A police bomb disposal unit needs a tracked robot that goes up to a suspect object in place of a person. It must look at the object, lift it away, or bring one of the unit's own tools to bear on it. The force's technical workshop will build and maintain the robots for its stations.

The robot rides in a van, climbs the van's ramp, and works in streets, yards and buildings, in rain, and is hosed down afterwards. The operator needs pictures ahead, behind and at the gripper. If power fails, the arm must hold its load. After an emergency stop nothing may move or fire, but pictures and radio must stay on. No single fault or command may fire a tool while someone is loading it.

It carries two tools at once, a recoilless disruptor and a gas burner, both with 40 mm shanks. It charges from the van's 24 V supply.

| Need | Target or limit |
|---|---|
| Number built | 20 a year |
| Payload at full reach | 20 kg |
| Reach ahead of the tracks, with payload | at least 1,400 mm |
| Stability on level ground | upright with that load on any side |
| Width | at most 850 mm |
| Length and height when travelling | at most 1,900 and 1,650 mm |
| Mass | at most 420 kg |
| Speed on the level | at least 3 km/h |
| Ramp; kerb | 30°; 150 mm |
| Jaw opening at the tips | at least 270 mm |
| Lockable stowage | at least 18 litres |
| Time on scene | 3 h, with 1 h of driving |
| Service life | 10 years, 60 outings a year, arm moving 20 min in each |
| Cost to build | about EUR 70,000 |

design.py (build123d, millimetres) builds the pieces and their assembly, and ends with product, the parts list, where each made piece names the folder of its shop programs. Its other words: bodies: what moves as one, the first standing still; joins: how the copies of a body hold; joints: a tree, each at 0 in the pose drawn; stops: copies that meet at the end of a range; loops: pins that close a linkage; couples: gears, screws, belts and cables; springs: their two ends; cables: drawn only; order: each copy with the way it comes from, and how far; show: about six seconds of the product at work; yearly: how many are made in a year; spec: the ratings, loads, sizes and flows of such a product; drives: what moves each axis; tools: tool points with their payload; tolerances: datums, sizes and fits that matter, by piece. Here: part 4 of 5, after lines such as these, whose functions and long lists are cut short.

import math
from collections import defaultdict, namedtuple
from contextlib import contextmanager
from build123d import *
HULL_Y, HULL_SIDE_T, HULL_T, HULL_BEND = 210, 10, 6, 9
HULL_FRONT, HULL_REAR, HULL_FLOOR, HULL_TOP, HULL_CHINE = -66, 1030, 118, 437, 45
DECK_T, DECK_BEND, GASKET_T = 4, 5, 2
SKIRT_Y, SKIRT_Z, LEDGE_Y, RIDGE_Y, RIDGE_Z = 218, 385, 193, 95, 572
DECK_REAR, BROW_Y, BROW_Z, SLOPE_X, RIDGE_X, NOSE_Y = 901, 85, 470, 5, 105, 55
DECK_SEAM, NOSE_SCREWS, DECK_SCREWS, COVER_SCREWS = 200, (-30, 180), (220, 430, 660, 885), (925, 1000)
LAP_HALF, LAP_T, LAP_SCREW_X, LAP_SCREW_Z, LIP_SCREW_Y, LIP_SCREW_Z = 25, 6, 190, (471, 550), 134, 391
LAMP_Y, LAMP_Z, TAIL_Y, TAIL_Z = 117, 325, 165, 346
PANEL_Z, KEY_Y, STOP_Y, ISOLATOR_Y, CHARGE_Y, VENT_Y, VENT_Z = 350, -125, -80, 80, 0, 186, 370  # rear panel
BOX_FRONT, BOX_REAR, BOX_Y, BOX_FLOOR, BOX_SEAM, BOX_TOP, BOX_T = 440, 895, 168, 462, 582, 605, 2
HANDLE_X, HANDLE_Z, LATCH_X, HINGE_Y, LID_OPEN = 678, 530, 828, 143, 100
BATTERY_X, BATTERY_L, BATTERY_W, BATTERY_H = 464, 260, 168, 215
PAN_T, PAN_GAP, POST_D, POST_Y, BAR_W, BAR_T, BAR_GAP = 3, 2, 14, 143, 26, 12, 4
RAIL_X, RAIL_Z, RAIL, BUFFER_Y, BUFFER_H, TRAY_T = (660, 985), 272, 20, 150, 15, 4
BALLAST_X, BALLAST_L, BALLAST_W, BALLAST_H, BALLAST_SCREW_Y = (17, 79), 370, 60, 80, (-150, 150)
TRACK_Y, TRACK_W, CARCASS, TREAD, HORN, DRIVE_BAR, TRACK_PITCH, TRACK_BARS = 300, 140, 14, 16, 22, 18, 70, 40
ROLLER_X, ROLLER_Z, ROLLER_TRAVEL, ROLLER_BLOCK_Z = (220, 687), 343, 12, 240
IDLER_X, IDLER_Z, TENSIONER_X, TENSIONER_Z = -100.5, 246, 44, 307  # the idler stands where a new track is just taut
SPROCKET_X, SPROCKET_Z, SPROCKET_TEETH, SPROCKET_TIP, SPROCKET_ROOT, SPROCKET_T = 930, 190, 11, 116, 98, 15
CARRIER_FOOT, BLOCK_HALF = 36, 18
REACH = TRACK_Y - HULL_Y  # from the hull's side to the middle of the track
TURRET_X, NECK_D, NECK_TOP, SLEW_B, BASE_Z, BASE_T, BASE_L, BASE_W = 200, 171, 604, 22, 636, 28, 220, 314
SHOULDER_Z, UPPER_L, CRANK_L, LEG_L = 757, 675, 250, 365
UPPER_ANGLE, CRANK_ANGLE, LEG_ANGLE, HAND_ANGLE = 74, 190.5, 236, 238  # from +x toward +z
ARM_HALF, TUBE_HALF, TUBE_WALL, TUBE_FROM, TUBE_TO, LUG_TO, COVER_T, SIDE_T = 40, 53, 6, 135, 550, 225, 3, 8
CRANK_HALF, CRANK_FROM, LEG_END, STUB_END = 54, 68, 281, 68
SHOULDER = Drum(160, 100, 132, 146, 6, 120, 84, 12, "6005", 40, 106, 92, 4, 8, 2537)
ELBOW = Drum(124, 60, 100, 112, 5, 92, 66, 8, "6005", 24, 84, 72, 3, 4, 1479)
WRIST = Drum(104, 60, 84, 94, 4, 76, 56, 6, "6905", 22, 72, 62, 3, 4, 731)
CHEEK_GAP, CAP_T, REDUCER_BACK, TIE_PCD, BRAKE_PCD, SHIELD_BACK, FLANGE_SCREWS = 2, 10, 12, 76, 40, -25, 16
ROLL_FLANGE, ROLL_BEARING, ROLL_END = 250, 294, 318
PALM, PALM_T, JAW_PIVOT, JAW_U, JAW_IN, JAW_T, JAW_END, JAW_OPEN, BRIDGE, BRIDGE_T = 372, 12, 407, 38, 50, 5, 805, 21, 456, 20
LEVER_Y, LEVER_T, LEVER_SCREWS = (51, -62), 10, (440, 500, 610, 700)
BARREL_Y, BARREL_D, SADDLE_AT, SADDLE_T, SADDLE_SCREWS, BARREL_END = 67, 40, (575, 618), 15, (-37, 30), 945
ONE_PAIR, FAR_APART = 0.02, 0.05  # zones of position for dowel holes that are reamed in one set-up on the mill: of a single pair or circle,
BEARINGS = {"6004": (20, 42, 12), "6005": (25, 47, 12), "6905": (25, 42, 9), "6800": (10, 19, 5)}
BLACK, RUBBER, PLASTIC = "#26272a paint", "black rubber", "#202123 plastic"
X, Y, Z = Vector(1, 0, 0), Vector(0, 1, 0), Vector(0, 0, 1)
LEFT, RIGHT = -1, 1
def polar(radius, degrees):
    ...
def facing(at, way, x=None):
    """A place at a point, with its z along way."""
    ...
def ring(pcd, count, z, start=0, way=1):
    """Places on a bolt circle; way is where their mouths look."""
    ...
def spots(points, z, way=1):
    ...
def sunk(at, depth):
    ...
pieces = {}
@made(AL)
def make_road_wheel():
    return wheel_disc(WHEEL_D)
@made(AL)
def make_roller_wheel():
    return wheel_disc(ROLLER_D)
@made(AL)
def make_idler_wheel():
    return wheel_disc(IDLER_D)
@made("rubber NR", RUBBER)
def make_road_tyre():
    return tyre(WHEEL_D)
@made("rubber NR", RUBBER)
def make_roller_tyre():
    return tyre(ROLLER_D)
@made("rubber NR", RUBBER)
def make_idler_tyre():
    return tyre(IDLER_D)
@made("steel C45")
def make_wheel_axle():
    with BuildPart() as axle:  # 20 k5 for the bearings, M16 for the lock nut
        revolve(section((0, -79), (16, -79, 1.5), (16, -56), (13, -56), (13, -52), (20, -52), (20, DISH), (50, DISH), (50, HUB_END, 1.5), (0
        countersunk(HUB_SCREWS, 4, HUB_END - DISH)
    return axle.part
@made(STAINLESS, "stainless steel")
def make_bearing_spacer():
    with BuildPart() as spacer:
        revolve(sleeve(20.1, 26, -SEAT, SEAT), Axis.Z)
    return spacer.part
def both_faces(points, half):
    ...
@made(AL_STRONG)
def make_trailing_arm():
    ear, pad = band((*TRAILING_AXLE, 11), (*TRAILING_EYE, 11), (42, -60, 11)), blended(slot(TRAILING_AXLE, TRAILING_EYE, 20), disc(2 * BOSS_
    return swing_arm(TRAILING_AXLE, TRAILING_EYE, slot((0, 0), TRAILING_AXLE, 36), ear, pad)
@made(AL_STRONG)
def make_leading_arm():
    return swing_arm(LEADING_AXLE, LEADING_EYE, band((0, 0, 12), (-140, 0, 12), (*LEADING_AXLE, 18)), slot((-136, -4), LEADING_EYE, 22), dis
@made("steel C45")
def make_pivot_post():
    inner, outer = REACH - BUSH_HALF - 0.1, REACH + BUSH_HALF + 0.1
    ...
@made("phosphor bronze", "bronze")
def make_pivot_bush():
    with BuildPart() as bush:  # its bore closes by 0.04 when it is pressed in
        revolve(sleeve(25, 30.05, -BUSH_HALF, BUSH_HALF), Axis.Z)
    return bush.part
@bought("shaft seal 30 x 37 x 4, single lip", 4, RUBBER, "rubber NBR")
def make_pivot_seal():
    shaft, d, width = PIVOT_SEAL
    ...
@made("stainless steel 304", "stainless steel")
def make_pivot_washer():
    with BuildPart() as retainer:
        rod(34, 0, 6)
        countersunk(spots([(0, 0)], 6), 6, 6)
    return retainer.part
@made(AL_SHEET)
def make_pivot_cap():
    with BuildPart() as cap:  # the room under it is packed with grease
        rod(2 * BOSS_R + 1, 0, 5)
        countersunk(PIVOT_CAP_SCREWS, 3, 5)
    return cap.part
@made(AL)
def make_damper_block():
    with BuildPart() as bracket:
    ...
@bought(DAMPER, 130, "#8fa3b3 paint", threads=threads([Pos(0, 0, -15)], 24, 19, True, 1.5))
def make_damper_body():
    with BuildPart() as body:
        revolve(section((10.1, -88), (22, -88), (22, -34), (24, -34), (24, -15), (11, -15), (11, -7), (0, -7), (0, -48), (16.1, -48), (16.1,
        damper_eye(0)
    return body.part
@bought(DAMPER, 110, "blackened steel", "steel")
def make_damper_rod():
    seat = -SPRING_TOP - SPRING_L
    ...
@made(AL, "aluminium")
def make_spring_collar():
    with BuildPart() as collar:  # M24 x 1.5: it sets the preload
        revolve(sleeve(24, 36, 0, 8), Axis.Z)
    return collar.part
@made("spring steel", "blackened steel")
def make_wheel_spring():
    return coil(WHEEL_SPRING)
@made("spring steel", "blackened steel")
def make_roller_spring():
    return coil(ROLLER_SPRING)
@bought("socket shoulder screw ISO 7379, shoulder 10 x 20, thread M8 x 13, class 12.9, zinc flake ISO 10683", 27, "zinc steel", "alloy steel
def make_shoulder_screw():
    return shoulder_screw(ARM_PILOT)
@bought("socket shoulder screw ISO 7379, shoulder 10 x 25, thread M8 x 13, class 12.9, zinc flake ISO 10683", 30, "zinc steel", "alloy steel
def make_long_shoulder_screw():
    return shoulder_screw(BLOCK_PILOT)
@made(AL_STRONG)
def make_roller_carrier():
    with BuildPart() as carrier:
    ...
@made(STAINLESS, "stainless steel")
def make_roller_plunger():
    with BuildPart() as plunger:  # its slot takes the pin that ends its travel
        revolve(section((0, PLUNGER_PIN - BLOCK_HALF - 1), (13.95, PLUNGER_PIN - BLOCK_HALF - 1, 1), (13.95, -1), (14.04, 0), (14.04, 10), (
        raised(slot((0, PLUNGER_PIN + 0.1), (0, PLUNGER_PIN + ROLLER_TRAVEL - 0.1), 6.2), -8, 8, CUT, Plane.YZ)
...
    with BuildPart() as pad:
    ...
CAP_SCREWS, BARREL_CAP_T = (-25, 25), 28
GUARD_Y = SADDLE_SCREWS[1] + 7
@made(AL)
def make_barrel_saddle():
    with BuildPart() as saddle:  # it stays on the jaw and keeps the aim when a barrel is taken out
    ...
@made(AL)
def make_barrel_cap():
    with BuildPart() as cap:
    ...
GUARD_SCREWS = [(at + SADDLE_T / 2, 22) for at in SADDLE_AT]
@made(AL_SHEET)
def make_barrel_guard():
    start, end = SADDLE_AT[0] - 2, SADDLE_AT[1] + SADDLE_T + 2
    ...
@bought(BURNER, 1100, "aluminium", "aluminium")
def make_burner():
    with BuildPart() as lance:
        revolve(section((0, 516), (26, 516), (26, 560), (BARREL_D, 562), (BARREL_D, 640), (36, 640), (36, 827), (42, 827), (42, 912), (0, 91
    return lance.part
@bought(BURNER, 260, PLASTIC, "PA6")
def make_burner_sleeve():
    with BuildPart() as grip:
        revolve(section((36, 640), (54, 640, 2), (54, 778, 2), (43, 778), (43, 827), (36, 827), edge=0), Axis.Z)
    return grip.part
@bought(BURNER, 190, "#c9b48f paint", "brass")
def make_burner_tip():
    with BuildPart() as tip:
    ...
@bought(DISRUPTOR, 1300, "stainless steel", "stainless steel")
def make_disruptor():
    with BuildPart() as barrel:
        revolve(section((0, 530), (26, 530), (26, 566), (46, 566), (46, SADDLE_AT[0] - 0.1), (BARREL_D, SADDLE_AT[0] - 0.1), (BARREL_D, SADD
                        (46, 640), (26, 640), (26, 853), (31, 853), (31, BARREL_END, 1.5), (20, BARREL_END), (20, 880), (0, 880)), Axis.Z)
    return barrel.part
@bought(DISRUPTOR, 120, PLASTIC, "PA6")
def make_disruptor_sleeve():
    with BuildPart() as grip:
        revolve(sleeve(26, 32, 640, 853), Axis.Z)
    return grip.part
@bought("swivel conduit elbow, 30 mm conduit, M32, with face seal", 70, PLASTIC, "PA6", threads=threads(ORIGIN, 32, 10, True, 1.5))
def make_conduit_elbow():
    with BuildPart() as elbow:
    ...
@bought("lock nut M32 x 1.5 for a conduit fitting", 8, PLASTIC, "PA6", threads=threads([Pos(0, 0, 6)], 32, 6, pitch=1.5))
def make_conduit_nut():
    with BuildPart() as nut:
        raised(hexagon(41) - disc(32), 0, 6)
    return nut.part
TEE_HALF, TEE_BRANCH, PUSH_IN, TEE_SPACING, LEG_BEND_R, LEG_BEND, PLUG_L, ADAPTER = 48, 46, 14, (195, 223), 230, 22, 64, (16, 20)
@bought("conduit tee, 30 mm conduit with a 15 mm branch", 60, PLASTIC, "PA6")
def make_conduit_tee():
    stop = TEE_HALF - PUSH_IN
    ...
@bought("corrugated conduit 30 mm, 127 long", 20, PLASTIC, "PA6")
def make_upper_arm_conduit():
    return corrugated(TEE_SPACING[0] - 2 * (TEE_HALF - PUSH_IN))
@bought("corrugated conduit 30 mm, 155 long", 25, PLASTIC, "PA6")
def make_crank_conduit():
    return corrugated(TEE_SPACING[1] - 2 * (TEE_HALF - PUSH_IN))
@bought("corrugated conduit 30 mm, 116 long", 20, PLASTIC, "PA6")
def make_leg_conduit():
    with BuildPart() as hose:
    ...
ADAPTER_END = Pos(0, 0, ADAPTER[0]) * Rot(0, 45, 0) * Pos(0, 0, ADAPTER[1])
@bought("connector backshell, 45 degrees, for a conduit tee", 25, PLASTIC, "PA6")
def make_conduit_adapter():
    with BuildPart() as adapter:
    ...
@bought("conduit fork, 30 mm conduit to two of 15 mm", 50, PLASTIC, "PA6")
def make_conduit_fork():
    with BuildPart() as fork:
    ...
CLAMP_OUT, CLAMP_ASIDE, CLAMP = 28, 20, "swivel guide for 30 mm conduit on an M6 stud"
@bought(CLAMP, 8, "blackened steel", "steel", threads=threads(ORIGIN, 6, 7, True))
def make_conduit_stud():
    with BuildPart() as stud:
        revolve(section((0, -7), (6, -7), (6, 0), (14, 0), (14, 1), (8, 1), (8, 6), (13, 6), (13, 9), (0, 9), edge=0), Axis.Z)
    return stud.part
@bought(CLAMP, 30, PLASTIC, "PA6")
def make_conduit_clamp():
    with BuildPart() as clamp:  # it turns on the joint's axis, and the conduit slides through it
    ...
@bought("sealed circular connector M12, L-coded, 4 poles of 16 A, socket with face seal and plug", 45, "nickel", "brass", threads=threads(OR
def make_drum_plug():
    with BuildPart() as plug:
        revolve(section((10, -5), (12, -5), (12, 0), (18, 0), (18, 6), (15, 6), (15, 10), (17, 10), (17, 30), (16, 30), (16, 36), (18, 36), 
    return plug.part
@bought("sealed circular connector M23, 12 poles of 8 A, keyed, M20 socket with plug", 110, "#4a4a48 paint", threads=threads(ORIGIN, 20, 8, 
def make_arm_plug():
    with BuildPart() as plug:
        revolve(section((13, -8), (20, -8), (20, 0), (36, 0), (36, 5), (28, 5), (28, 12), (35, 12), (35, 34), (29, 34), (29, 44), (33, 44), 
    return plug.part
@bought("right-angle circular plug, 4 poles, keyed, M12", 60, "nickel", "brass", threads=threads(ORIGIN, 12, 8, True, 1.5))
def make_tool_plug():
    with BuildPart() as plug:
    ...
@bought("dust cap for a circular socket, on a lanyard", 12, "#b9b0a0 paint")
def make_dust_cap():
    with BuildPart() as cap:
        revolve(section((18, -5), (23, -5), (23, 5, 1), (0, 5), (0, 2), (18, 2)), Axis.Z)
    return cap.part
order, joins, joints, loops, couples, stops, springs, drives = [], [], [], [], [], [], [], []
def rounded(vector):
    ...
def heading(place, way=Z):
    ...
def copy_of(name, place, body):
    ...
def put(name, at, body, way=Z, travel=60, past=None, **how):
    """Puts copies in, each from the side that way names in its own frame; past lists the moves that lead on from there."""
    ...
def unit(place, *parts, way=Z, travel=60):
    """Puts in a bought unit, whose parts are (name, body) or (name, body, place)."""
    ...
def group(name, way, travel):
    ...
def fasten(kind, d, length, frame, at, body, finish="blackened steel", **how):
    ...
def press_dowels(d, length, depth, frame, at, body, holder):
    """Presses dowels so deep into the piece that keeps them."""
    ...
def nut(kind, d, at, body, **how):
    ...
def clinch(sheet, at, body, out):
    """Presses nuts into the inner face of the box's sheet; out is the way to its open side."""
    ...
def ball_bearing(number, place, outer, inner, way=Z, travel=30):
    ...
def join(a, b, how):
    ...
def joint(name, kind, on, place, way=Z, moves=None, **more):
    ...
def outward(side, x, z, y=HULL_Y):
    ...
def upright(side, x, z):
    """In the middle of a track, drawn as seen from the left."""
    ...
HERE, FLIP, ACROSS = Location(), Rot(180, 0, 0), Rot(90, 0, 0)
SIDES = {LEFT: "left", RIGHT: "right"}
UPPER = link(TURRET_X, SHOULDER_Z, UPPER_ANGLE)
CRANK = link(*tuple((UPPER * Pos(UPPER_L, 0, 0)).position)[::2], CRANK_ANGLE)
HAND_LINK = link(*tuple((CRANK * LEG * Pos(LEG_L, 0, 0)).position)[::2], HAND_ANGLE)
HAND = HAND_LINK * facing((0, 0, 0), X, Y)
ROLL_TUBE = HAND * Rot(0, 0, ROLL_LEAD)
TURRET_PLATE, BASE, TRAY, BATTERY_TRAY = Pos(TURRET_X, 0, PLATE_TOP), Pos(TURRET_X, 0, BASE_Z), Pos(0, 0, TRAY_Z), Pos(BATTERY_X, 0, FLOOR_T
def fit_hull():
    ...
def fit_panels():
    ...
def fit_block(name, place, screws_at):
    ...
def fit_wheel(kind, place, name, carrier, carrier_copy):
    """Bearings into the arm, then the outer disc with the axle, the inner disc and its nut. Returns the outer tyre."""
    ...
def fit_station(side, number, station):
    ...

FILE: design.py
def fit_roller(side, number, x):
    plunger, roller, guide = f"{SIDES[side]} plunger {number}", f"{SIDES[side]} roller {number}", outward(side, x, ROLLER_BLOCK_Z) * Rot(0, 0, 90 + 90 * side)
    seat, foot = Pos(x, side * TRACK_Y, ROLLER_BLOCK_Z + BLOCK_HALF), Pos(x, side * TRACK_Y, ROLLER_Z - CARRIER_FOOT)
    block_copy = fit_block("Roller block", guide, ROLLER_BLOCK_SCREWS)
    lining = [put("Plunger bush", seat * Pos(0, 0, -2 * BLOCK_HALF), "hull", -Z, 12), put("Plunger bush", seat * Pos(0, 0, -PLUNGER_WIPER[2] - PLUNGER_BUSH[2]), "hull", travel=20),
              put("Plunger wiper", seat * Pos(0, 0, -PLUNGER_WIPER[2]), "hull", travel=10)]
    joins.extend([part, block_copy, "press"] for part in lining)
    spring = put("Roller spring", seat, "hull")
    with group(plunger, Z, 110):
        carrier = put("Roller carrier", upright(side, x, ROLLER_Z), plunger)
        rod_copy = put("Roller plunger", foot * Rot(0, 0, 90), plunger, -Z)
        tyre_copy = fit_wheel("Roller", outward(side, x, ROLLER_Z, TRACK_Y), roller, plunger, carrier)
    pieces["Dowel 6x30"] = {"bought": "ISO2338 6x30"}
    pin = put("Dowel 6x30", guide * Pos(0, 0, REACH - 14), "hull")
    join(rod_copy, carrier, "press")
    join(pin, block_copy, "press")
    joint(plunger, "slide", "hull", foot, range=[-ROLLER_TRAVEL, 0])
    stops.extend({"joint": plunger, "at": at, "between": [rod_copy, pin]} for at in (-ROLLER_TRAVEL, 0))
    springs.append({"copy": spring, "from": ["hull", rounded(seat.position)], "to": [plunger, rounded(foot.position)]})
    return roller, tyre_copy


def fit_idler(side):
    idler, frame, clamps = f"{SIDES[side]} idler", outward(side, TENSIONER_X, TENSIONER_Z), spots([(x, 0) for x in CLAMP_SCREWS], REACH + TONGUE_HALF)
    press_dowels(10, 24, HULL_SIDE_T, frame, [place * FLIP for place in TENSIONER_DOWELS], "hull", f"Hull side-{1 + (side > 0)}")
    fit_block("Tensioner block", frame, TENSIONER_SCREWS)
    with group(idler, -X, 150):
        tyre_copy = fit_wheel("Idler", outward(side, IDLER_X, IDLER_Z, TRACK_Y), idler, "hull", put("Idler arm", upright(side, IDLER_X, IDLER_Z), "hull"))
    pieces["Washer M10"] = {"bought": "ISO7089 M10", "finish": "blackened steel"}
    put("Washer M10", [frame * place for place in clamps], "hull", travel=10)
    fasten("Screw", 10, 45, frame, sunk(clamps, -2), "hull")
    with group(f"{idler} adjuster", X, 47):
        fasten("Bolt", 8, 45, frame, [ADJUSTER * Pos(0, 0, TONGUE_END + 45 - LUG_X - LUG_T)], "hull")
        nut("Thin nut", 8, frame * ADJUSTER, "hull", path=[[-45, 0, 0]])
    return idler, tyre_copy


def fit_track_drive(side):
    name, frame = f"{SIDES[side]} track", outward(side, SPROCKET_X, SPROCKET_Z)
    inner, outer = frame * Pos(0, 0, TAPER_AT[0]), frame * Pos(0, 0, TAPER_AT[1]) * FLIP
    with group(f"{name} shaft", Y * side, 80):
        housing = put("Sprocket housing", frame, "hull")
        join(put("Taper cup", outer, "hull", travel=90), housing, "press")
        with group(f"{name} shaft and cones", Y * -side, 150):
            shaft = put("Sprocket shaft", frame, name)
            for place in (inner, outer):
                join(put("Taper cone", place, name, -Z, 100), shaft, "press")
        join(put("Taper cup", inner, "hull", -Z, 80), housing, "press")
        join(put("Sprocket seal", frame * Pos(0, 0, SEAL_AT), "hull", travel=70), housing, "press")
        for key in put("Sprocket key", [frame * Pos(12.5, 0, z) for z in SHAFT_KEYS], name, X, 20):
            join(key, shaft, "press")  # tight in its P9 seat, drawn size for size
    put("Bearing shim", inner * Pos(0, 0, -SHIM_T), "hull", -Z, 65)
    motor = [copy_of("Track drive", frame, "hull"), copy_of("Track drive output", frame, name)]
    order.append({"put": motor, "path": [[0, -side * 60, 0], [0, 0, 330]]})
    fasten("Screw", 8, 35, frame, HOUSING_SCREWS, "hull")
    joint(name, "hinge", "hull", frame, Z * side)
    drives.append({"joint": name, "by": motor, "rated": 165, "peak": 330, "speed": 450, "brake": True})


def fit_track(side, wheels):
    name, frame = f"{SIDES[side]} track", outward(side, SPROCKET_X, SPROCKET_Z)
    with group(f"{name} sprocket", Y * side, 70):
        put("Sprocket hub", frame, name)
        sprocket = put("Sprocket", frame * Pos(0, 0, REACH - SPROCKET_T / 2), name, -Z)
        fasten("Screw", 10, 35, frame, SPROCKET_SCREWS, name)
    put("Hub washer", frame * Pos(0, 0, HUB_RECESS), name)
    fasten("Sunk screw", 10, 30, frame, [Pos(0, 0, HUB_RECESS + 10)], name)
    # The endless track is levered on with the idler drawn back, and runs round with the sprocket's teeth between its bars.
    track = put("Track", upright(side, 0, 0), "hull", in_place="wound")
    couples.extend({"follows": wheel, "drive": name, "between": [tyre_copy, sprocket], "belt": track} for wheel, tyre_copy in wheels)


def fit_wheels(side):
    return [*[fit_station(side, k + 1, station) for k, station in enumerate(STATIONS)], fit_idler(side), *[fit_roller(side, k + 1, x) for k, x in enumerate(ROLLER_X)]]


def fit_module(name, place, body, travel=30):
    put(name, place, body, travel=travel)
    fasten("Screw", 4, 8, place, spots(ears(name), 3), body)


BATTERIES = [Pos(BATTERY_X + way * BATTERY_W / 2, 0, BATTERY_Z) * Rot(0, 0, 90) for way in (-1, 1)]


def fit_batteries():
    """Through the hatch: the first is lowered into the tray and pushed forward."""
    bar = Pos(BATTERY_X, 0, BAR_Z)
    put("Battery", BATTERIES[0], "hull", -Y, BATTERY_W, [Z * 460])
    put("Battery", BATTERIES[1], "hull", travel=460)
    with group("battery bar", Z, 240):
        join(put("Battery bar", bar, "hull"), put("Battery pad", bar, "hull", -Z), "glue")
    fasten("Screw", 6, 25, bar, BAR_SCREWS, "hull")


def fit_electrics():
    walls = [BATTERY_TRAY * facing(polar(half + PAN_GAP, way) + Z * 16, -polar(1, way), polar(1, way + 90)) for half, way in zip((BATTERY_W, BATTERY_L / 2) * 2, range(0, 360, 90))]
    joins.extend([liner, "Battery tray-1", "glue"] for liner in put("Battery liner", walls, "hull", travel=20, past=[Z * 330]))
    put("Battery post", spots(POSTS, FLOOR_TOP), "hull", travel=330)
    put("Ballast bar", [Pos(x, 0, FLOOR_TOP) for x in BALLAST_X], "hull", travel=330, past=[X * -150])  # in ahead of the turret's beams
    fasten("Sunk screw", 6, 20, HERE, POST_SCREWS + BALLAST_SCREWS, "hull")
    put("Tray rail", [Pos(x, 0, RAIL_Z) for x in RAIL_X], "hull", travel=180)
    fasten("Screw", 8, 25, HERE, [outward(side, x, RAIL_Z) for x in RAIL_X for side in SIDES], "hull")
    put("Tray buffer", spots(BUFFERS, TRAY_Z - BUFFER_H), "hull", travel=20)
    with group("electronics", Z, 150):
        put("Electronics tray", TRAY, "hull")
        for name, x, y in ON_TRAY:
            fit_module(name, TRAY * Pos(x, y, TRAY_T), "hull")
        board = TRAY * Pos(*BOARD_AT, TRAY_T + STANDOFF_H)
        put("Board standoff", [board * s for s in spots(BOARD_HOLES, -STANDOFF_H)], "hull", travel=10)
        put("Power board", board, "hull")
        fasten("Screw", 3, 6, board, spots(BOARD_HOLES, BOARD_T), "hull")
    fasten("Screw", 6, 10, TRAY, spots(BUFFERS, TRAY_T), "hull")


def fit_drive(name, size, j, frame, housed, output, output_frame, torque, speed):
    """Reducer, motor and brake, built on the bench and screwed in by the reducer's flange."""
    rotor = f"{name} rotor"
    with group(f"{name} drive", heading(frame), 115):
        case, flange, pinion = unit(frame, (f"{size} reducer", housed), (f"{size} reducer output", output, output_frame), (f"{size} reducer input", rotor))
        with group(f"{name} motor", heading(frame, -Z), 30):
            housing = put("Motor housing", frame, housed)
            front = ball_bearing("6800", frame * Pos(0, 0, 6), housed, rotor, -Z, 40)
            stator = put("Motor stator", frame, housed, -Z, 40)
            with group(rotor, heading(frame, -Z), 55):
                shaft = put("Rotor shaft", frame, rotor)
                magnets = put("Motor rotor", frame, rotor, -Z, 45)
                keys = [put("Rotor key", frame * Pos(2.8, 0, INPUT_KEY), rotor, X, 25)]
            with group(f"{name} shield", heading(frame, -Z), 25):
                put("End shield", frame, housed)
                put("Wave spring", frame * Pos(0, 0, -24), housed)
                rear = ball_bearing("6800", frame * Pos(0, 0, -23), housed, rotor)
            keys.append(put("Rotor key", frame * Pos(1.8, 0, BRAKE_KEY), rotor, X, 45))
            unit(frame, ("Brake body", housed), ("Brake disc", rotor), way=-Z, travel=20)
            fasten("Screw", 3, 30, frame, sunk(BRAKE_SCREWS, -25), housed)
            put("Joint driver", frame, housed, -Z, 35)
            fasten("Screw", 3, 20, frame, sunk(DRIVER_SCREWS, -DRIVER_T), housed)
        fasten("Screw", 3, 45, frame, TIE_SCREWS, housed)
    fasten("Screw", j.screw, 25 if j.half < 80 else 65, frame, sunk(flange_screws(j), j.screw + 0.5), housed)
    joins.extend([[stator, housing, "glue"], [magnets, shaft, "glue"], [front[0], housing, "glue"]])
    joins.extend([part, shaft, "press"] for part in (front[1], rear[1], *keys))  # k5 and P9 seats, drawn size for size
    joint(rotor, "hinge", housed, frame)
    couples.append({"follows": rotor, "drive": name, "ratio": -j.ratio, "between": [pinion, flange if output == name else case], "unit": True})
    drives.append({"joint": name, "by": [stator, magnets], "rated": torque, "peak": 1.6 * torque, "speed": speed, "brake": True})


def trunnion_end(j):
    return Pos(0, 0, j.half + CHEEK_GAP + BEARINGS[j.bearing][2])


def fit_drum(name, j, frame, body, carrier, cheek, torque, speed):
    size = name.capitalize()
    hub = put(f"{size} hub", frame, body)
    fit_drive(name, size, j, frame, body, carrier, cheek, torque, speed)
    seal = f"{size} O ring"
    pieces[seal] = {"bought": f"ORING {j.body - 3.2:g}x2"}
    with group(f"{name} cover", heading(frame, -Z), 70):
        cover = put(f"{size} cover", frame, body)
        put(seal, frame * Pos(0, 0, -36.675), body, travel=10)
        encoder = put("Joint encoder", frame * FLIP * trunnion_end(j), body)
    fasten("Screw", j.screw, 25 if j.half < 80 else 65, frame, sunk(cover_screws(j), j.screw + 0.5), body)
    join(encoder, cover, "glue")
    return hub, cover


def close_fork(name, j, frame, cheek, body, carrier, cover, put_left_cheek, screw_cheek):
    """Plugs the drum in and screws the reducer's output to the right cheek. The left cheek goes on its dowels and takes its bearing before it is screwed tight."""
    outer = j.half + CHEEK_GAP + j.cheek
    put("Drum plug", frame * drum_socket(j), body, travel=8)
    fasten("Screw", j.output_screw, 30 if j.half < 80 else 45, cheek, sunk(ring(j.output_pcd, 8, outer, 22.5), j.output_screw + 0.5), carrier)
    left, left_copy = put_left_cheek()
    rings = ball_bearing(j.bearing, left * Pos(0, 0, j.half + CHEEK_GAP), carrier, body, travel=50)
    screw_cheek(left)
    put(f"{name.capitalize()} cap", cheek * Pos(0, 0, outer), carrier, travel=40)
    with group(f"{name} cap and magnet", heading(left), 45):
        join(put(f"{name.capitalize()} cap", left * Pos(0, 0, outer), carrier), put("Encoder magnet", left * trunnion_end(j), carrier, -Z, 20), "glue")
    for side in (cheek, left):
        fasten("Sunk screw", j.cap_screw, 4 * j.cap_screw + 4, side, cap_screws(j, outer + CAP_T), carrier, "stainless steel")
    joins.extend([[rings[0], left_copy, "press"], [rings[1], cover, "press"]])  # the trunnion is k5, drawn size for size


def fit_turret_drive():
    frame, shaft_at, slew = TURRET_PLATE * Pos(0, 0, -ARM_HALF), Pos(TURRET_X, 0, TURRET_OUTPUT), Pos(TURRET_X, 0, NECK_TOP)
    fit_drive("turret", "Elbow", ELBOW, frame, "hull", "turret", frame, 400, 14)
    join(put("Turret neck", TURRET_PLATE, "hull"), put("Turret encoder reader", shaft_at * Rot(0, 0, 6), "hull"), "glue")
    with group("slewing ring", Z, 50):
        unit(slew, ("Slew outer ring", "hull"), ("Slew inner ring", "turret"))
        with group("turret shaft", Z, 60):  # the pins are pressed in with the bare shaft's top on the anvil
            shaft = put("Turret shaft", shaft_at, "turret")
            press_dowels(10, 30, PIN_SEAT, shaft_at, DRIVE_PINS, "turret", shaft)
        join(shaft, put("Turret encoder ring", shaft_at, "turret", -Z), "glue")
    fasten("Screw", 5, 65, slew, sunk(SLEW_OUTER_SCREWS, 5.5), "hull")
    joint("turret", "hinge", "hull", slew, range=[-205, 205], after={"elbow": 110})  # with the gripper lifted over box and aerials


def fit_deck():
    put("Deck gasket", [Pos(0, side * (HULL_Y - HULL_SIDE_T / 2), HULL_TOP) for side in SIDES], "hull")
    with group("deck", Z, 260):
        deck = put("Deck", HERE, "hull")
        walls = [put("Deck front wall", facing((WALL_X, 0, 0), X, Y), "hull", -Y, 190)]
        hatch = put("Hatch frame", HERE, "hull", -Z, 90)
        walls.append(put("Deck rear wall", facing((DECK_REAR - DECK_T, 0, 0), X, Y), "hull", -Y, 90))
        joins.extend([hatch, part, "weld"] for part in (deck, *walls))
        laps = [put("Deck lap", on_slope(side, 0, OUTLET.position.Z) * Pos(0, 0, -DECK_T - LAP_T / 2) * Rot(90 + 90 * side, 0, 0), "hull", Z * side, 30) for side in SIDES]
        joins.extend([deck, part, "weld"] for part in (*walls, *laps))
        put("Conduit elbow", OUTLET, "hull")
        put("Conduit nut", OUTLET * FLIP * Pos(0, 0, DECK_T), "hull", travel=12, past=[Z * -140])
        join(put("Cover seal", facing((DECK_REAR, 0, 0), X, Y), "hull"), walls[1], "glue")
    with group("nose", -X, 300):
        nose = put("Deck nose", HERE, "hull")
        plates = {}
        for name, corners in (("Upper facet", UPPER_FACET), ("Lower facet", LOWER_FACET)):
            right = facet_plane(corners)
            left = Plane(other_side(right.origin + right.z_dir * DECK_T), other_side(right.x_dir), -other_side(right.z_dir))
            plates[name] = [put(name, Location(right), "hull"), put(name, Location(left), "hull", -Z)]
        glacis = put("Glacis", Location(facet_plane(GLACIS)), "hull")
        front = put("Front plate", facing((HULL_FRONT - DECK_T, 0, 0), X, Y), "hull", -Z)
        joins.extend([nose, part, "weld"] for part in (glacis, front, *plates["Upper facet"]))  # TIG, dressed flush
        joins.extend([part, other, "weld"] for upper, lower in zip(*plates.values()) for part, other in ((upper, glacis), (upper, lower), (lower, front)))
        unit(HERE, ("Nose camera base", "hull"), ("Nose camera head", "nose camera", NOSE_HEAD), ("Nose camera window", "nose camera", NOSE_HEAD))
        fasten("Screw", 5, 12, HERE, NOSE_CAMERA_SCREWS, "hull")
    fasten("Sunk screw", 4, 16, HERE, ledge_screws(NOSE_SCREWS + DECK_SCREWS), "hull")
    fasten("Button screw", 5, 12, HERE, LAP_SCREWS, "hull", "stainless steel")
    fasten("Button screw", 4, 10, HERE, LIP_SCREWS, "hull")
    fasten("Button screw", 5, 16, Pos(TURRET_X, 0, 0), spots(RIDGE_SCREWS, RIDGE_Z), "hull")
    with group("rear cover", Z, 70):
        put("Rear cover", HERE, "hull")
        put("Aerial", AERIALS, "hull")
        nut("Thin nut", 16, [a * FLIP * Pos(0, 0, DECK_T) for a in AERIALS], "hull")
    fasten("Sunk screw", 4, 16, HERE, ledge_screws(COVER_SCREWS), "hull")
    joint("nose camera", "hinge", "hull", NOSE_HEAD, Y, range=[-10, 60])
    drives.append({"joint": "nose camera", "by": ["Nose camera base-1", "Nose camera head-1"], "rated": 1, "peak": 2, "speed": 30})


def fit_box():
    put("Hatch gasket", HERE, "hull", travel=130)
    with group("box", Z, 130):
        body = put("Box body", HERE, "hull")
        clinch(body, BODY_NUTS, "hull", Z * 120)
        with group("box front", -X, 60):
            front = put("Box front", facing((BOX_FRONT, 0, 0), X, Y), "hull")
            clinch(front, FRONT_NUTS, "hull", Z * 40)
        join(front, body, "weld")
        join(put("Box back", facing((BOX_REAR - BOX_T, 0, 0), X, Y), "hull"), body, "weld")
        lock = unit(BOX_LOCK, ("Box lock", "hull"), ("Box key", "lock"))
        nut("Thin nut", 12, BOX_LOCK * FLIP * Pos(0, 0, BOX_T), "hull")
        put("Lock cam", BOX_LOCK, "lock", -Z, 10)
        fasten("Screw", 4, 6, BOX_LOCK, [facing((0, 0, CAM_AT), -Z)], "lock")
        join(put("Lid seal", HERE, "hull", travel=20), body, "glue")
        for side in SIDES:
            put("Box handle", on_box_side(side, HANDLE_X, HANDLE_Z), "hull")
            fasten("Button screw", 4, 6, on_box_side(side, HANDLE_X, HANDLE_Z), spots(HANDLE_SCREWS, 2), "hull")
    put("Sealing washer", spots(BOX_SCREWS, BOX_FLOOR + BOX_T), "hull", travel=10)
    fasten("Screw", 5, 12, HERE, spots(BOX_SCREWS, BOX_FLOOR + BOX_T + 1), "hull")
    with group("lid", Z, 110):
        lid = put("Box lid", HERE, "lid")
        clinch(lid, LID_NUTS, "lid", Z * -30)
        join(put("Lock striker", HERE, "lid", -Z, 30), lid, "weld")
    joint("lock", "hinge", "hull", BOX_LOCK, range=[-90, 0], holds_by=lock)
    for side in SIDES:
        hinge, latch, hasp = on_box_front(side), on_box_side(side, LATCH_X, BOX_SEAM), f"{SIDES[side]} hasp"
        leaves = unit(hinge, ("Hinge leaf", "hull"), ("Hinge flap", "lid"), travel=20)
        for body, y in (("hull", LEAF_Y), ("lid", FLAP_Y)):
            fasten("Button screw", 4, 6, hinge, spots([(x, y) for x in HINGE_SCREWS], 2), body)
        keeper = put("Latch keeper", latch, "lid")
        fasten("Button screw", 4, 6, latch, spots(KEEPER_SCREWS, 2), "lid")
        base, hasp_copy = unit(latch, ("Latch base", "hull"), ("Latch hasp", hasp))
        fasten("Button screw", 4, 6, latch, spots(LATCH_SCREWS, 2), "hull")
        joint(hasp, "hinge", "hull", latch * Pos(*LATCH_PIN), X, range=[0, 135], holds_by=[hasp_copy, keeper])
    joint("lid", "hinge", "hull", hinge * ON_HINGE_PIN, range=[0, LID_OPEN], after={"left hasp": 90, "right hasp": 90, "shoulder": -20}, holds_by="hand")


def put_shoulder_cheek(side):
    frame = BASE * cheek_on_base(side)
    return frame, put("Shoulder cheek", frame, "turret", path=[[0, 0, 8], [0, side * 70, 0]])


def bolt_shoulder_cheek(frame):
    for place in FOOT_BOLTS:
        fasten("Bolt", 8, 25, frame, [place], "turret", path=[[0, 0, 26], rounded(heading(frame) * 30)])


def fit_upper_arm():
    with group("turret base", Z, 20):
        base = put("Turret base", BASE, "turret")
        press_dowels(10, 35, BASE_T, BASE, [cheek_on_base(side) * pin for side in SIDES for pin in FOOT_DOWELS], "turret", base)
        cheek, _ = put_shoulder_cheek(RIGHT)
        fasten("Screw", 10, 35, cheek, sunk(FOOT_SCREWS, 10.5 - BASE_T), "turret")
        bolt_shoulder_cheek(cheek)
    fasten("Screw", 8, 35, BASE, sunk(BASE_SCREWS, 8.5), "turret")
    fasten("Screw", 5, 45, BASE, sunk(SLEW_SCREWS, 5.5), "turret")
    with group("upper arm", -Y, 220):
        hub, cover = fit_drum("shoulder", SHOULDER, UPPER, "upper arm", "turret", cheek, SHOULDER_TORQUE, 8)
        arm = put("Upper arm", UPPER, "upper arm", X, 100)
        press_dowels(12, 30, 30, UPPER, both_faces(LUG_DOWELS, ARM_HALF), "upper arm", hub)
        fasten("Button screw", 8, 25, UPPER, both_faces(LUG_SCREWS, ARM_HALF), "upper arm")
        press_dowels(ELBOW_FORK.dowel, 30, 30 - FORK_T, UPPER, both_faces(ARM_TOP_DOWELS, ARM_HALF), "upper arm", arm)
        fit_module("Tilt sensor", UPPER * TILT_SENSOR, "upper arm", 110)
        put("Upper arm cover", UPPER, "upper arm", -Y)
        fasten("Sunk screw", 3, 8, UPPER, ARM_COVER_SCREWS, "upper arm")
        put("Arm plug", UPPER * ARM_SOCKET, "upper arm", travel=20)
    close_fork("shoulder", SHOULDER, UPPER, cheek, "upper arm", "turret", cover, lambda: put_shoulder_cheek(LEFT), bolt_shoulder_cheek)
    joint("shoulder", "hinge", "turret", UPPER, moves="upper arm", range=[UPPER_ANGLE - 194, UPPER_ANGLE + 35])


def fork_steps(name, fork, right, body):
    """Fits a fork's right cheek, and gives the two steps that fit the left one."""
    screw_cheek = lambda frame: fasten("Sunk screw", fork.screw, 30, frame, spots(fork.screws, ARM_HALF + FORK_T), body)
    put(name, right, body)
    screw_cheek(right)
    return lambda: (right * FLIP, put(name, right * FLIP, body)), screw_cheek


def fit_dome(frame):
    cage = frame * Pos(0, 0, DOME_FLANGE)
    unit(frame, ("Dome camera", "forearm"), ("Camera dome", "forearm"))
    fasten("Screw", 4, 12, frame, sunk(DOME_SCREWS, -COVER_T), "forearm")
    with group("cage", heading(frame), 180):
        foot = put("Cage foot", cage, "forearm")
        ribs = put("Cage rib", [cage * Rot(0, 0, 45 + 90 * k) for k in range(3)], "forearm", travel=10)
        rings = [put("Cage hoop", cage * Pos(0, 0, 100), "forearm", polar(1, -45), 120)]
        ribs.append(put("Cage rib", cage * Rot(0, 0, -45), "forearm", travel=140))
        rings.append(put("Cage crown", cage * Pos(0, 0, CROWN_AT.Y), "forearm"))
        joins.extend([rib, part, "weld"] for rib in ribs for part in (foot, *rings))
    fasten("Screw", 3, 8, cage, CAGE_SCREWS, "forearm")

def fit_forearm():
    cheek, dome = UPPER * Pos(UPPER_L, 0, 0) * Rot(0, 0, 180), CRANK * DOME
    left_cheek = fork_steps("Elbow cheek", ELBOW_FORK, cheek, "upper arm")
    with group("forearm", -Y, 220):
        hub, cover = fit_drum("elbow", ELBOW, CRANK, "forearm", "upper arm", cheek, ELBOW_TORQUE, 10)
        press_dowels(10, 24, 24 - SIDE_T, CRANK, both_faces(CRANK_DOWELS, SEAT_HALF), "forearm", hub)
        with group("right side of the forearm", Y, 110):
            put("Forearm right", CRANK * Pos(0, 0, ARM_HALF - SIDE_T / 2), "forearm")
            fit_module("Firing unit", CRANK * FIRING_UNIT, "forearm")
        put("Forearm stay", [CRANK * Pos(*at) for at in STAYS], "forearm", -Z, 80)
        with group("forearm plug", -Y, 110):
            plug = put("Forearm plug", CRANK * LEG, "forearm")
            press_dowels(WRIST_FORK.dowel, 35, 35 - SIDE_T - FORK_T, CRANK, both_faces(LEG_DOWELS, SEAT_HALF), "forearm", plug)
        with group("left side of the forearm", -Y, 60):
            put("Forearm left", CRANK * Pos(0, 0, SIDE_T / 2 - ARM_HALF), "forearm")
            put("Socket block", dome, "forearm", Y, 20)
            fasten("Screw", 5, 20, dome, sunk(TOOL_SCREWS, -SIDE_T), "forearm")
        fasten("Sunk screw", 8, 20, CRANK, both_faces(CRANK_SCREWS, ARM_HALF), "forearm")
        fasten("Sunk screw", 5, 20, CRANK, both_faces(STAYS, ARM_HALF), "forearm")
        with group("back of the forearm", heading(dome), 60):
            put("Forearm back", CRANK, "forearm")
            fit_dome(dome)
        put("Tool plug", [dome * place for place in TOOL_PLUGS], "forearm", travel=12)
        put("Forearm belly", CRANK, "forearm", -Y, 30)
        fasten("Button screw", 3, 10, CRANK, BACK_SCREWS + BELLY_SCREWS, "forearm")
        put("Crank strap", CRANK, "forearm", Y, 20)
        fasten("Sunk screw", 4, 16, CRANK, STRAP_SCREWS, "forearm")
        put("Arm plug", CRANK * LEG_SOCKET, "forearm", travel=20)
    close_fork("elbow", ELBOW, CRANK, cheek, "forearm", "upper arm", cover, *left_cheek)
    joint("elbow", "hinge", "upper arm", CRANK, moves="forearm", range=[-12, 208])


def fit_roll():
    with group("roll unit", heading(HAND), 170):
        housing = put("Roll housing", HAND, "wrist")
        motor = unit(HAND, ("Roll motor", "wrist"), ("Roll motor shaft", "gripper"), way=-Z)
        fasten("Sunk screw", 4, 20, HAND, ROLL_MOTOR_SCREWS, "wrist")
        with group("roll shaft", heading(HAND), 70):
            shaft = put("Roll shaft", HAND, "gripper")
            slip = unit(HAND, ("Slip ring stator", "wrist"), ("Slip ring rotor", "gripper"), way=-Z)
            unit(HAND * Pos(0, 0, ROLL_BEARING), ("Roll bearing outer ring", "wrist"), ("Roll bearing inner ring", "gripper"))
        cover = put("Roll cover", HAND, "wrist")
        fasten("Sunk screw", 3, 20, HAND, ROLL_COVER_SCREWS, "wrist")
        join(put("Roll seal", HAND * Pos(0, 0, ROLL_END + 5), "wrist"), cover, "press")
        put("Vent plug", HAND * SERVICE_PLUG, "wrist", travel=12)
    for place in ROLL_SCREWS:
        fasten("Screw", 4, 16, HAND, [place], "wrist", past=[heading(HAND, place.position - Z * place.position.Z)])
    put("Drum plug", ROLL_TUBE * ROLL_SOCKET, "wrist", travel=10)
    put("Blank plug", ROLL_TUBE * BLANK_SOCKET, "wrist", travel=10)
    joins.extend([[slip[0], housing, "glue"], [slip[1], shaft, "glue"]])
    joint("roll", "hinge", "wrist", HAND * Pos(0, 0, ROLL_BEARING), moves="gripper", range=[-180, 180])  # the controller's limit while the firing leads are plugged in; without them the slip ring lets it turn on
    drives.append({"joint": "roll", "by": motor, "rated": 50, "peak": 75, "speed": 60, "brake": True})


def fit_jaw(name, frame, tools):
    plate = frame * Location(ON_PLATE)
    with group(name, heading(frame, X), 120):
        put("Jaw plate", plate, name)
        put("Jaw lever", [frame * Pos(0, y, 0) * ACROSS for y in LEVER_Y], name, -X)
        fasten("Sunk screw", 4, 10, plate, spots(LEVER_HOLES, JAW_T), name)
        join(put("Jaw finger", frame * ACROSS, name, -X), put("Jaw pad", frame * ACROSS, name, -X), "glue")
        fasten("Sunk screw", 5, 16, plate, spots(FINGER_HOLES, JAW_T), name)
        if tools:
            clamps = [HAND * Pos(0, side * BARREL_Y, at + SADDLE_T * (side < 0)) * Rot(90 - 90 * side, 0, 0) for side in SIDES for at in SADDLE_AT]
            put("Barrel saddle", clamps, name, X)
            fasten("Sunk screw", 5, 16, plate, spots(SADDLE_HOLES, JAW_T), name)
            unit(HAND * Pos(0, -BARREL_Y, 0), ("Burner", name), ("Burner sleeve", name), ("Burner tip", name), way=X)
            unit(HAND * Pos(0, BARREL_Y, 0), ("Disruptor", name), ("Disruptor sleeve", name), way=X)
            put("Barrel cap", clamps, name, X)
            fasten("Screw", 5, 40, HERE, [clamp * facing((BARREL_CAP_T, y, SADDLE_T / 2), X) for clamp in clamps for y in CAP_SCREWS], name)
            for side in SIDES:
                guard = HAND * facing((0, side * (BARREL_Y + GUARD_Y + 1.5), 0), Y, Z)
                put("Barrel guard", guard, name, Z * side)
                fasten("Button screw", 4, 8, guard, spots(GUARD_SCREWS, 1.5 * side, side), name)
    pivot = frame * facing((JAW_U, 0, JAW_PIVOT), Y)
    put("Jaw pin", pivot, "gripper", travel=240)
    joint(name, "hinge", "gripper", pivot, range=[0, JAW_OPEN])
    for number, y in enumerate(LEVER_Y, 1):
        joint(f"{name} block {number}", "slide", name, frame * Pos(0, y, JAW_PIVOT), -X, range=[0, round(math.hypot(JAW_U, JAW_STROKE) - JAW_U + 0.05, 1)])
        loops.append({"between": [f"{name} block {number}", "crosshead"], "at": rounded((frame * Pos(0, y, JAW_PIVOT)).position), "axis": [0, 1, 0]})


def fit_gripper():
    ends, jaws = [HAND, HAND * Rot(0, 0, 180)], ("upper jaw", "lower jaw")
    neck = put("Gripper neck", HAND, "gripper")
    join(put("Neck grommet", HAND * Pos(0, 0, PALM + 3), "gripper", travel=12), neck, "press")
    with group("palm", heading(HAND), 30):
        press_dowels(6, 20, PALM_T, HAND, spots(both_ends(BLOCK_DOWELS), PALM + PALM_T), "gripper", put("Gripper palm", HAND, "gripper"))
        put("Gripper block", ends, "gripper")
        fasten("Screw", 6, 25, HAND, spots(both_ends(BLOCK_SCREWS), PALM, -1), "gripper")
    fasten("Screw", 5, 70, HAND, sunk(PALM_SCREWS, 5.5), "gripper")
    with group("jaw drive", heading(HAND), 90):
        put("Gripper bridge", HAND, "gripper")
        motor, screw, ball_nut = unit(HAND, ("Jaw motor", "gripper"), ("Jaw screw", "jaw screw"), ("Jaw nut", "crosshead"), travel=90)
        fasten("Screw", 6, 25, HAND, spots(JAW_MOTOR_SCREWS, BRIDGE + BRIDGE_T + 8), "gripper")
        put("Crosshead", HAND * facing((0, 0, JAW_PIVOT), Y, Z), "crosshead", -X, 30)  # screwed on the ball nut with thread locker
        for number, y in enumerate(LEVER_Y, 1):
            for name, frame in zip(jaws, ends):
                put("Slide block", frame * Pos(0, y, JAW_PIVOT) * ACROSS, f"{name} block {number}", Z * math.copysign(1, -y), 25)
    fasten("Screw", 8, 35, HAND, spots(both_ends(BRIDGE_SCREWS), BRIDGE + BRIDGE_T), "gripper")
    joint("jaws", "slide", "gripper", HAND * Pos(0, 0, JAW_PIVOT), moves="crosshead", range=[0, round(JAW_STROKE, 2)])
    joint("jaw screw", "hinge", "gripper", HAND * Pos(0, 0, BRIDGE))
    couples.append({"follows": "jaw screw", "drive": "jaws", "ratio": -360 / 4, "between": [screw, ball_nut], "unit": True})
    drives.append({"joint": "jaws", "by": [motor, screw], "rated": 11500, "peak": 12000, "speed": 1.4, "brake": True})  # 600 N in the middle of the pads, 30 mm/s at the tips
    for name, frame in zip(jaws, ends):
        fit_jaw(name, frame, tools=name == "lower jaw")
    for frame in ends:
        fasten("Set screw", 4, 4, frame, sunk(SET_SCREWS, 0.5), "gripper")
        put("Lead clip", frame * LEAD_CLIP, "gripper", travel=10)


def fit_wrist():
    cheek = CRANK * LEG * Pos(LEG_L, 0, 0) * Rot(0, 0, 180)
    left_cheek = fork_steps("Wrist cheek", WRIST_FORK, cheek, "forearm")
    with group("wrist", -Y, 220):
        _, cover = fit_drum("wrist", WRIST, HAND_LINK, "wrist", "forearm", cheek, WRIST_TORQUE, 15)
        put("Roll tube", ROLL_TUBE, "wrist")
        fasten("Screw", 6, 25, HAND, ring(42, 6, STUB_END + 12), "wrist")
        fit_roll()
    close_fork("wrist", WRIST, HAND_LINK, cheek, "wrist", "forearm", cover, *left_cheek)
    straight = HAND_ANGLE - LEG_ANGLE
    joint("wrist", "hinge", "forearm", HAND_LINK, range=[straight - 95, straight + 120], after={"elbow": 60})  # with the gripper swung clear of the shoulder


SHOULDER_CLAMP = facing((TURRET_X, -CHEEK_IN - SHOULDER.cheek - CAP_T, SHOULDER_Z), -Y, (-1, 0, -1))
ELBOW_CLAMP = UPPER * facing((UPPER_L, 0, -ELBOW.half - CHEEK_GAP - ELBOW.cheek - CAP_T), -Z, (-1, 1, 0))
ON_PLUG = facing((0, 0, TEE_BRANCH), X, -Z)
UPPER_ADAPTER = UPPER * ARM_SOCKET * Pos(0, 0, PLUG_L) * Rot(0, 0, -84)
UPPER_TEE, LEG_TEE = UPPER_ADAPTER * ADAPTER_END * Rot(0, 0, 90) * ON_PLUG, CRANK * LEG_SOCKET * Pos(0, 0, PLUG_L) * Rot(0, 0, LEG_ANGLE - CRANK_ANGLE - 18) * ON_PLUG
TEES = [("upper arm", UPPER_TEE * Pos(0, 0, -TEE_SPACING[0])), ("upper arm", UPPER_TEE), ("forearm", LEG_TEE * Pos(0, 0, -TEE_SPACING[1]) * Rot(0, 0, 28)), ("forearm", LEG_TEE)]
FORK = LEG_TEE * Pos(0, LEG_BEND_R, TEE_HALF) * Rot(-LEG_BEND, 0, 0) * Pos(0, -LEG_BEND_R, 0)
DUST_CAPS = [CRANK * LEG * facing((x, y, -62), -Z, X) for x, y in ((142, 33), (128, 64))]


def fit_conduit():
    for name, place, body in (("shoulder guide", SHOULDER_CLAMP, "turret"), ("elbow guide", ELBOW_CLAMP, "upper arm")):
        unit(place, ("Conduit stud", body), ("Conduit clamp", name), travel=12)
        joint(name, "hinge", body, place, slack=True)
    adapter = put("Conduit adapter", UPPER_ADAPTER, "upper arm", travel=20)
    join(adapter, "Arm plug-1", "press")
    for (body, first), (_, second), hose, plug in ((*TEES[:2], "Upper arm conduit", adapter), (*TEES[2:], "Crank conduit", "Arm plug-2")):
        tee = put("Conduit tee", second, body, -X, 20)
        hose = put(hose, first * Pos(0, 0, TEE_HALF - PUSH_IN), body, -Z, 20)
        joins.extend([a, b, "press"] for a, b in ((tee, plug), (hose, tee), (hose, put("Conduit tee", first, body, -Z, 20))))
    hose = put("Leg conduit", LEG_TEE * Pos(0, 0, TEE_HALF - PUSH_IN), "forearm", travel=20)
    joins.extend([hose, part, "press"] for part in (tee, put("Conduit fork", FORK, "forearm", travel=20)))
    put("Dust cap", DUST_CAPS, "forearm", travel=20)


fit_hull()
running_gear = {side: fit_wheels(side) for side in SIDES}
fit_track_drive(LEFT)
fit_track_drive(RIGHT)
fit_electrics()
fit_panels()
fit_track(LEFT, running_gear[LEFT])
fit_track(RIGHT, running_gear[RIGHT])
fit_turret_drive()
fit_deck()
fit_batteries()
fit_upper_arm()
fit_forearm()
fit_wrist()
fit_gripper()
fit_conduit()
fit_box()


# ---- Close tolerances

def dowel_holes(at, zone=ONE_PAIR):
    """Size and position of reamed holes, each named by a point on its axis."""
    return {"general": "ISO 2768-mK", "features": [{"at": rounded(place.position), "size": "H7", "position": zone, "ra": 0.8} for place in sunk(at, 4)]}


tolerances = {
    "Hull side": dowel_holes(SIDE_DOWELS),
    "Tensioner block": dowel_holes(TENSIONER_DOWELS),
    "Turret shaft": dowel_holes(DRIVE_PINS),
    "Turret base": dowel_holes([cheek_on_base(side) * pin for side in SIDES for pin in FOOT_DOWELS], FAR_APART),
    "Shoulder cheek": dowel_holes([pin * FLIP for pin in FOOT_DOWELS]),
    "Shoulder hub": dowel_holes(spots(LUG_DOWELS, SEAT_HALF)),
    "Upper arm": dowel_holes(both_faces(LUG_DOWELS, ARM_HALF) + spots(ARM_TOP_DOWELS, ARM_HALF), FAR_APART),
    "Elbow cheek": dowel_holes(spots(ELBOW_FORK.dowels, ARM_HALF + FORK_T)),
    "Elbow hub": dowel_holes(spots(CRANK_DOWELS, SEAT_HALF)),
    "Forearm left": dowel_holes(spots(CRANK_DOWELS + LEG_DOWELS, SIDE_T / 2), FAR_APART),
    "Forearm right": dowel_holes(spots(CRANK_DOWELS + LEG_DOWELS, SIDE_T / 2), FAR_APART),
    "Forearm plug": dowel_holes(spots([(LEG_L - x, y) for x, y in WRIST_FORK.dowels], SEAT_HALF)),
    "Wrist cheek": dowel_holes(spots(WRIST_FORK.dowels, ARM_HALF + FORK_T)),
    "Gripper palm": dowel_holes(spots(both_ends(BLOCK_DOWELS), PALM + PALM_T), FAR_APART),
    "Gripper block": dowel_holes(spots(BLOCK_DOWELS, PALM + PALM_T, -1)),
}


# ---- Electrics
# Rails. Battery, 24 V 85 Ah: two blocks in series, 50 mm2. All returns meet on the fuse block's minus bar. A hose leads the cells' gas out through the rear panel.
#   Drive rail, 24 V, 206 A, 346 A for seconds: through the slow 250 A fuse, the isolator's large pole and the contactor to the track drivers and the block's first feed.
#     Its branches: turret, shoulder, elbow and wrist 15 A each, hand and camera motors 10 A, firing 3 A. Each driver releases its own brake from this rail.
#   The block's second feed is taken ahead of the main fuse, so that radios and cameras outlive it: charge socket 25 A, service rail 15 A.
#   Service rail, 24 V 10 A: through the isolator's small pole to the power board. It feeds the safety relay, the contactor's coil and two converters.
# Start: the precharge unit fills the drivers through 1.5 ohm; the controller enables the contactor once the rail has 90 % of the battery's voltage.
# Stop: the button's two break contacts drop the safety relay, which opens the contactor's coil, the precharge relay and the track drivers' safe torque off.
#   It stays off until it is reset, and takes no reset while the mirror contact shows a welded contactor. Without the drive rail all brakes close and the tools are dead.
# Firing: drive rail, 3 A fuse, both poles through the arming key, a pair of its own in the trunk, the firing unit in the forearm, and a lead to each tool from the socket block.
#   A shot takes the contactor, the key, an arm command and a fire command. Without supply the unit empties its capacitors and shorts both leads. Whoever loads keeps the key.
# Track motors, 70 A, 140 A peak: a track driver each; 3 x 10 mm2 for the phases, a cable of 8 cores for brake and encoder.
# Turret, shoulder, elbow and wrist, 20 A, 40 A peak: a ring driver on each motor's end shield, so that phases, Hall sensors, brake and output encoder pass no plug.
#   Each takes 14 A at most from the rail, by 2 x 2.5 mm2; with CAN that fills the four 16 A poles of a drum's plug.
# Roll, 4 A, and jaws, 3 A: each motor has its own driver. They share the hand's pair and CAN: the four poles of the roll tube's plug, and the four ways of the slip ring.
# Arm trunk, in the conduit: four fused pairs of 2.5 mm2, the firing pair, the dome motors' pair, 12 V, CAN and Ethernet.
#   The upper arm's plug takes 12 V and CAN to the tilt sensor; the forearm's takes 12 V, Ethernet and the motors' pair to the dome camera, and the firing pair and CAN to the firing unit, which fills its 12 poles.
# Cameras: Ethernet with 12 V from the controller. In its plug the drive rail's pair for the camera motors joins the nose's and the dome's leads.
# Lamps: two switched outputs of the power board.
# Leads to the front run along the hull's sides, clear of the batteries' way out. Their ties, and the sleeves where they pass an edge, are left out

cables = []
RED, BLUE, GREY = "#b3261e rubber", "#2a4f9b rubber", "#8a8d91 rubber"


def on(body, frame, point=(0, 0, 0), way=None):
    """A point of a cable in a frame, and the way that the cable runs there if it is held."""
    return body, (frame * Pos(point)).position, None if way is None else heading(frame, Vector(way))


def via(body, frame, *points):
    return [on(body, frame, point) for point in points]


def cable(d, *points, finish=RUBBER):
    """A cable that hangs free, in a smooth curve through its points."""
    at, through = [p[1] for p in points], []
    for k, (body, point, way) in enumerate(points):
        if way is None:
            way = (point - at[k - 1]).normalized() if k == len(at) - 1 else (at[k + 1] - point).normalized() + ((point - at[k - 1]).normalized() if k else Vector())
        through.append([body, rounded(point), rounded(way.normalized())])
    cables.append({"d": d, "finish": finish, "through": through})


def laid(d, *corners, body="hull", frame=HERE, finish=RUBBER):
    """A cable that is tied down: straight runs, and bends of over three diameters' radius where there is room."""
    at = [Vector(c) for c in corners]
    points = [on(body, frame, at[0], at[1] - at[0])]
    for k in range(1, len(at) - 1):
        before, after = at[k] - at[k - 1], at[k + 1] - at[k]
        room = min(before.length * (0.95 if k == 1 else 0.48), after.length * (0.95 if k == len(at) - 2 else 0.48))
        ease = min(3.3 * d * math.tan(math.radians(before.get_angle(after)) / 2) + 1, room)
        points += [on(body, frame, at[k] - before.normalized() * ease, before), on(body, frame, at[k] + after.normalized() * ease, after)]
    cable(d, *points, on(body, frame, at[-1], at[-1] - at[-2]), finish=finish)


def socket(name, y=0, number=0):
    """A way of a socket on the tray."""
    x, middle = [unit_at[1:] for unit_at in ON_TRAY if unit_at[0] == name][number]
    length, _, height = MODULES[name]
    return Vector(x + length / 4, middle + y, TRAY_Z + TRAY_T + height + 6)


def terminal(name):
    return Vector(*BOARD_AT, TRAY_Z + TRAY_T + STANDOFF_H + BOARD_T + 12) + Vector(*BOARD_PLUGS[name])


def pole(number, side):
    """A battery's terminal: minus on the left, plus on the right."""
    return (BATTERIES[number] * Pos(*TERMINALS[side > 0], BATTERY_H + 10)).position


def beside(y):
    """The run past the batteries."""
    return (680, y), (410, y)


def rising(start, z, *over):
    """Up from a socket to a height, and on at that height."""
    return [start, (start.X, start.Y, z), *[(x, y, z) for x, y in over]]


def arch(d, start, end, z, *over, finish=RUBBER):
    laid(d, *rising(start, z, *over, (end.X, end.Y)), end, finish=finish)


def into(place, depth, lead, x=0, y=0):
    """The last run of a cable, into the back of a fitting in a wall."""
    return [(place * Pos(x, y, -depth - run)).position for run in (lead, 0)]


def wire_power():
    minus, feed, arm, charge = (socket("Fuse block", y) for y in (-14, -3, 6, 17))
    arch(13, pole(0, RIGHT), pole(1, LEFT), 400)
    arch(13, pole(1, RIGHT), socket("Main fuse", -6), 408, finish=RED)
    arch(13, pole(0, LEFT), minus, 396, (pole(0, LEFT).X, -180), (700, -180))
    laid(13, *rising(socket("Main fuse", 6), 372), into(ISOLATOR, HULL_T + 45, 0, 4, 22)[1], finish=RED)
    laid(13, *rising(socket("Contactor", -12), 420, (1000, 96)), (ISOLATOR * Pos(16, 28, -30)).position, finish=RED)
    arch(9, socket("Contactor", -4), feed, 414, finish=RED)
    for y, way in ((-12, -8), (2, 0)):
        arch(4, socket("Contactor", y), socket("Precharge unit", way), 380, finish=RED)
    for number, side in enumerate(SIDES):
        arch(11, socket("Contactor", 2 + 9 * number), socket("Track driver", -24 * side, number), 413 - 10 * side, *[(835, 110), (835, -94)][:2 * (side < 0)], finish=RED)
        arch(11, minus, socket("Track driver", -12 * side, number), 386)
        laid(14, *rising(socket("Track driver", 6 * side, number), 406, (590, 162 * side)), (590, 162 * side, 240), (SPROCKET_X - 62, 162 * side, 240))
        laid(6, *rising(socket("Track driver", 24 * side, number), 372, (615, 142 * side)), (615, 142 * side, SPROCKET_Z), (SPROCKET_X - 290, 142 * side, SPROCKET_Z), finish=GREY)
        arch(5, socket("Controller", 32 * side), socket("Track driver", -4 * side, number), 366, finish=BLUE)
        arch(5, socket("Controller", -18 + 6 * number), socket("Radio", -14, number), 362, finish=BLUE)
        laid(5, *rising(socket("Radio", 12, number), 398), *into(AERIALS[number], 16, 29))
    arch(8, socket("Main fuse", -6), charge, 396, finish=RED)
    arch(4, arm, socket("Controller", 1), 438, finish=RED)  # for the camera motors
    for side, start, colour in ((LEFT, minus, RUBBER), (RIGHT, charge, RED)):
        laid(7, *rising(start, 408, (900, 4 * side)), *into(CHARGE_SOCKET, 25, 40, 4 * side), finish=colour)
    splice = Vector(730, -110, 426)  # where the leads are gathered into the arm's trunk
    for d, start, colour in ((8, arm, RED), (8, minus, RUBBER), (6, socket("Controller", -26), BLUE)):
        laid(d, *rising(start, splice.Z), splice, finish=colour)
    laid(4, *rising(socket("Fuse block", 1), 356, (940, -20)), *into(ARMING_KEY, HULL_T + 40, 25, 7, 6), finish=RED)
    laid(4, *into(ARMING_KEY, HULL_T + 40, 25, -7, 6)[::-1], (945, KEY_Y - 7, splice.Z), splice, finish=RED)
    laid(18, splice, *[(x, y, splice.Z) for x, y in beside(-168)], (320, -55, splice.Z), (222, -50, 420), into(OUTLET, -30, 0)[1])


def wire_stop():
    relay = lambda y: socket("Safety relay", y)
    laid(5, *rising(relay(-13), 392, (900, STOP_Y)), *into(STOP_BUTTON, HULL_T + 40, 25))
    arch(5, relay(-8), terminal("J2"), 374)
    arch(3, relay(-11), socket("Fuse block", -14), 350)  # the relay's return to the minus bar
    arch(4, relay(-3), socket("Controller", 24), 358, finish=BLUE)
    arch(4, relay(2), socket("Contactor", 18), 392, finish=GREY)
    arch(4, relay(6), socket("Precharge unit", 8), 402, (840, 100), finish=GREY)
    arch(4, socket("Precharge unit", 12), socket("Controller", 18), 390, (920, 40), finish=GREY)
    for number, side in enumerate(SIDES):
        arch(3, relay(11 + side), socket("Track driver", 15 * side, number), 378, finish=GREY)
    arch(5, terminal("J3"), socket("Contactor", -19), 386)


def wire_motor(body, frame):
    """From the ring driver to the motor and its brake."""
    back = SHIELD_BACK - DRIVER_T
    laid(4, (*LEAD_HOLE, HALL_BOARD), (*LEAD_HOLE, back + 7), (28, DRIVER_GAP, back + 3), body=body, frame=frame)
    laid(2, polar(31, 35) + Z * back, polar(31, 35) + Z * (back - 7), polar(23, 35) + Z * (back - 7), body=body, frame=frame)


def wire_services():
    laid(5, *rising(socket("Fuse block", 14), 384, (930, 60)), *into(ISOLATOR, HULL_T + 45, 22, -15, 10), finish=RED)
    laid(5, *rising(terminal("J1"), 346), *into(ISOLATOR, HULL_T + 45, 22, -15, -5), finish=RED)
    arch(5, socket("Fuse block", -14), terminal("J1"), 380)
    arch(6, terminal("J4"), socket("Controller", 6), 368)
    for number, side in enumerate(SIDES):
        arch(4, terminal("J5"), socket("Radio", 0, number), 353 - 3 * side)
        laid(4, *rising(terminal("J7"), 420, (940, TAIL_Y * side)), *into(TAIL_LAMPS[number], 18, 45))
        laid(5, *rising(terminal("J6"), 402, *beside(192 * side), (320, 45 * side)), (60, 60 * side, 398), *into(HEAD_LAMPS[number], 22, 45))
    laid(6, *rising(socket("Controller", -4), 410, *beside(-190), (320, -20), (60, 0)), *into(HULL_CAMERAS[0], 30, 45), finish=BLUE)
    laid(6, *rising(socket("Controller", -38), 378, (1012, -35)), (1012, -45, 248), (965, -45, 248), *into(HULL_CAMERAS[1], 30, 40), finish=BLUE)
    laid(6, *rising(socket("Controller", 12), 432, *beside(176), (320, 18)), *into(NOSE_CAMERA_LEAD, 0, 140), finish=BLUE)
    drive, back = TURRET_PLATE * Pos(0, 0, -ARM_HALF), SHIELD_BACK - DRIVER_T
    laid(7, *rising(socket("Fuse block", 10), 424, *beside(176), (320, 30)), *into(drive * Pos(polar(29, 60)), -back, 65), finish=RED)
    laid(4, *rising(socket("Controller", 28), 416, *beside(184), (320, 42)), *into(drive * Pos(polar(29, 115)), -back, 73), finish=BLUE)
    laid(4, (READER_R, 0, ELBOW.half + CHEEK_GAP), (READER_R, 0, back - 25), (25, -15, back - 25), (25, -15, back), frame=drive, finish=GREY)
    wire_motor("hull", drive)
    front, rear = [rising((battery * Pos(*GAS_NIPPLE, BATTERY_H + 10)).position, VENT_Z + 10, (battery.position.X + 40, VENT_Y)) for battery in BATTERIES]
    tee = rear[-1]
    for hose in (front + [tee], rear, [tee, (900, VENT_Y, VENT_Z + 10), *into(BATTERY_VENT, 24, 40)]):  # the gas hoses; their tee is left out
        laid(8, *hose, finish=GREY)


def through_clamp(body, place):
    return on(body, place, (0, CLAMP_ASIDE, CLAMP_OUT), -X)


def tee_end(number, end):
    return on(*TEES[number], (0, 0, end * (TEE_HALF - PUSH_IN)), Z)


def tee_branch(number):
    return on(*TEES[number], (20, 0, 0), X), on(*TEES[number], (TEE_BRANCH, 0, 0), X)


def into_plug(body, place):
    return on(body, place, (0, 0, 52), -Z)


def wire_drum(body, j, frame):
    """From the socket to the ring driver, and from there to the output's encoder."""
    inlet, back = drum_socket(j).position - X * 5, SHIELD_BACK - DRIVER_T
    low, encoder = min(inlet.Z, -54), 16 - j.half - CHEEK_GAP - BEARINGS[j.bearing][2]
    laid(4, inlet, (31, 0, inlet.Z), (25, -15, back), body=body, frame=frame, finish=RED)
    laid(3, *[polar(r, 120) + Z * z for r, z in ((29, back), (29, low), (6, low), (3, encoder))], body=body, frame=frame, finish=GREY)
    wire_motor(body, frame)


def module_way(name, place, y=0):
    length, _, height = MODULES[name]
    return (place * Pos(length / 4, y, height + 6)).position
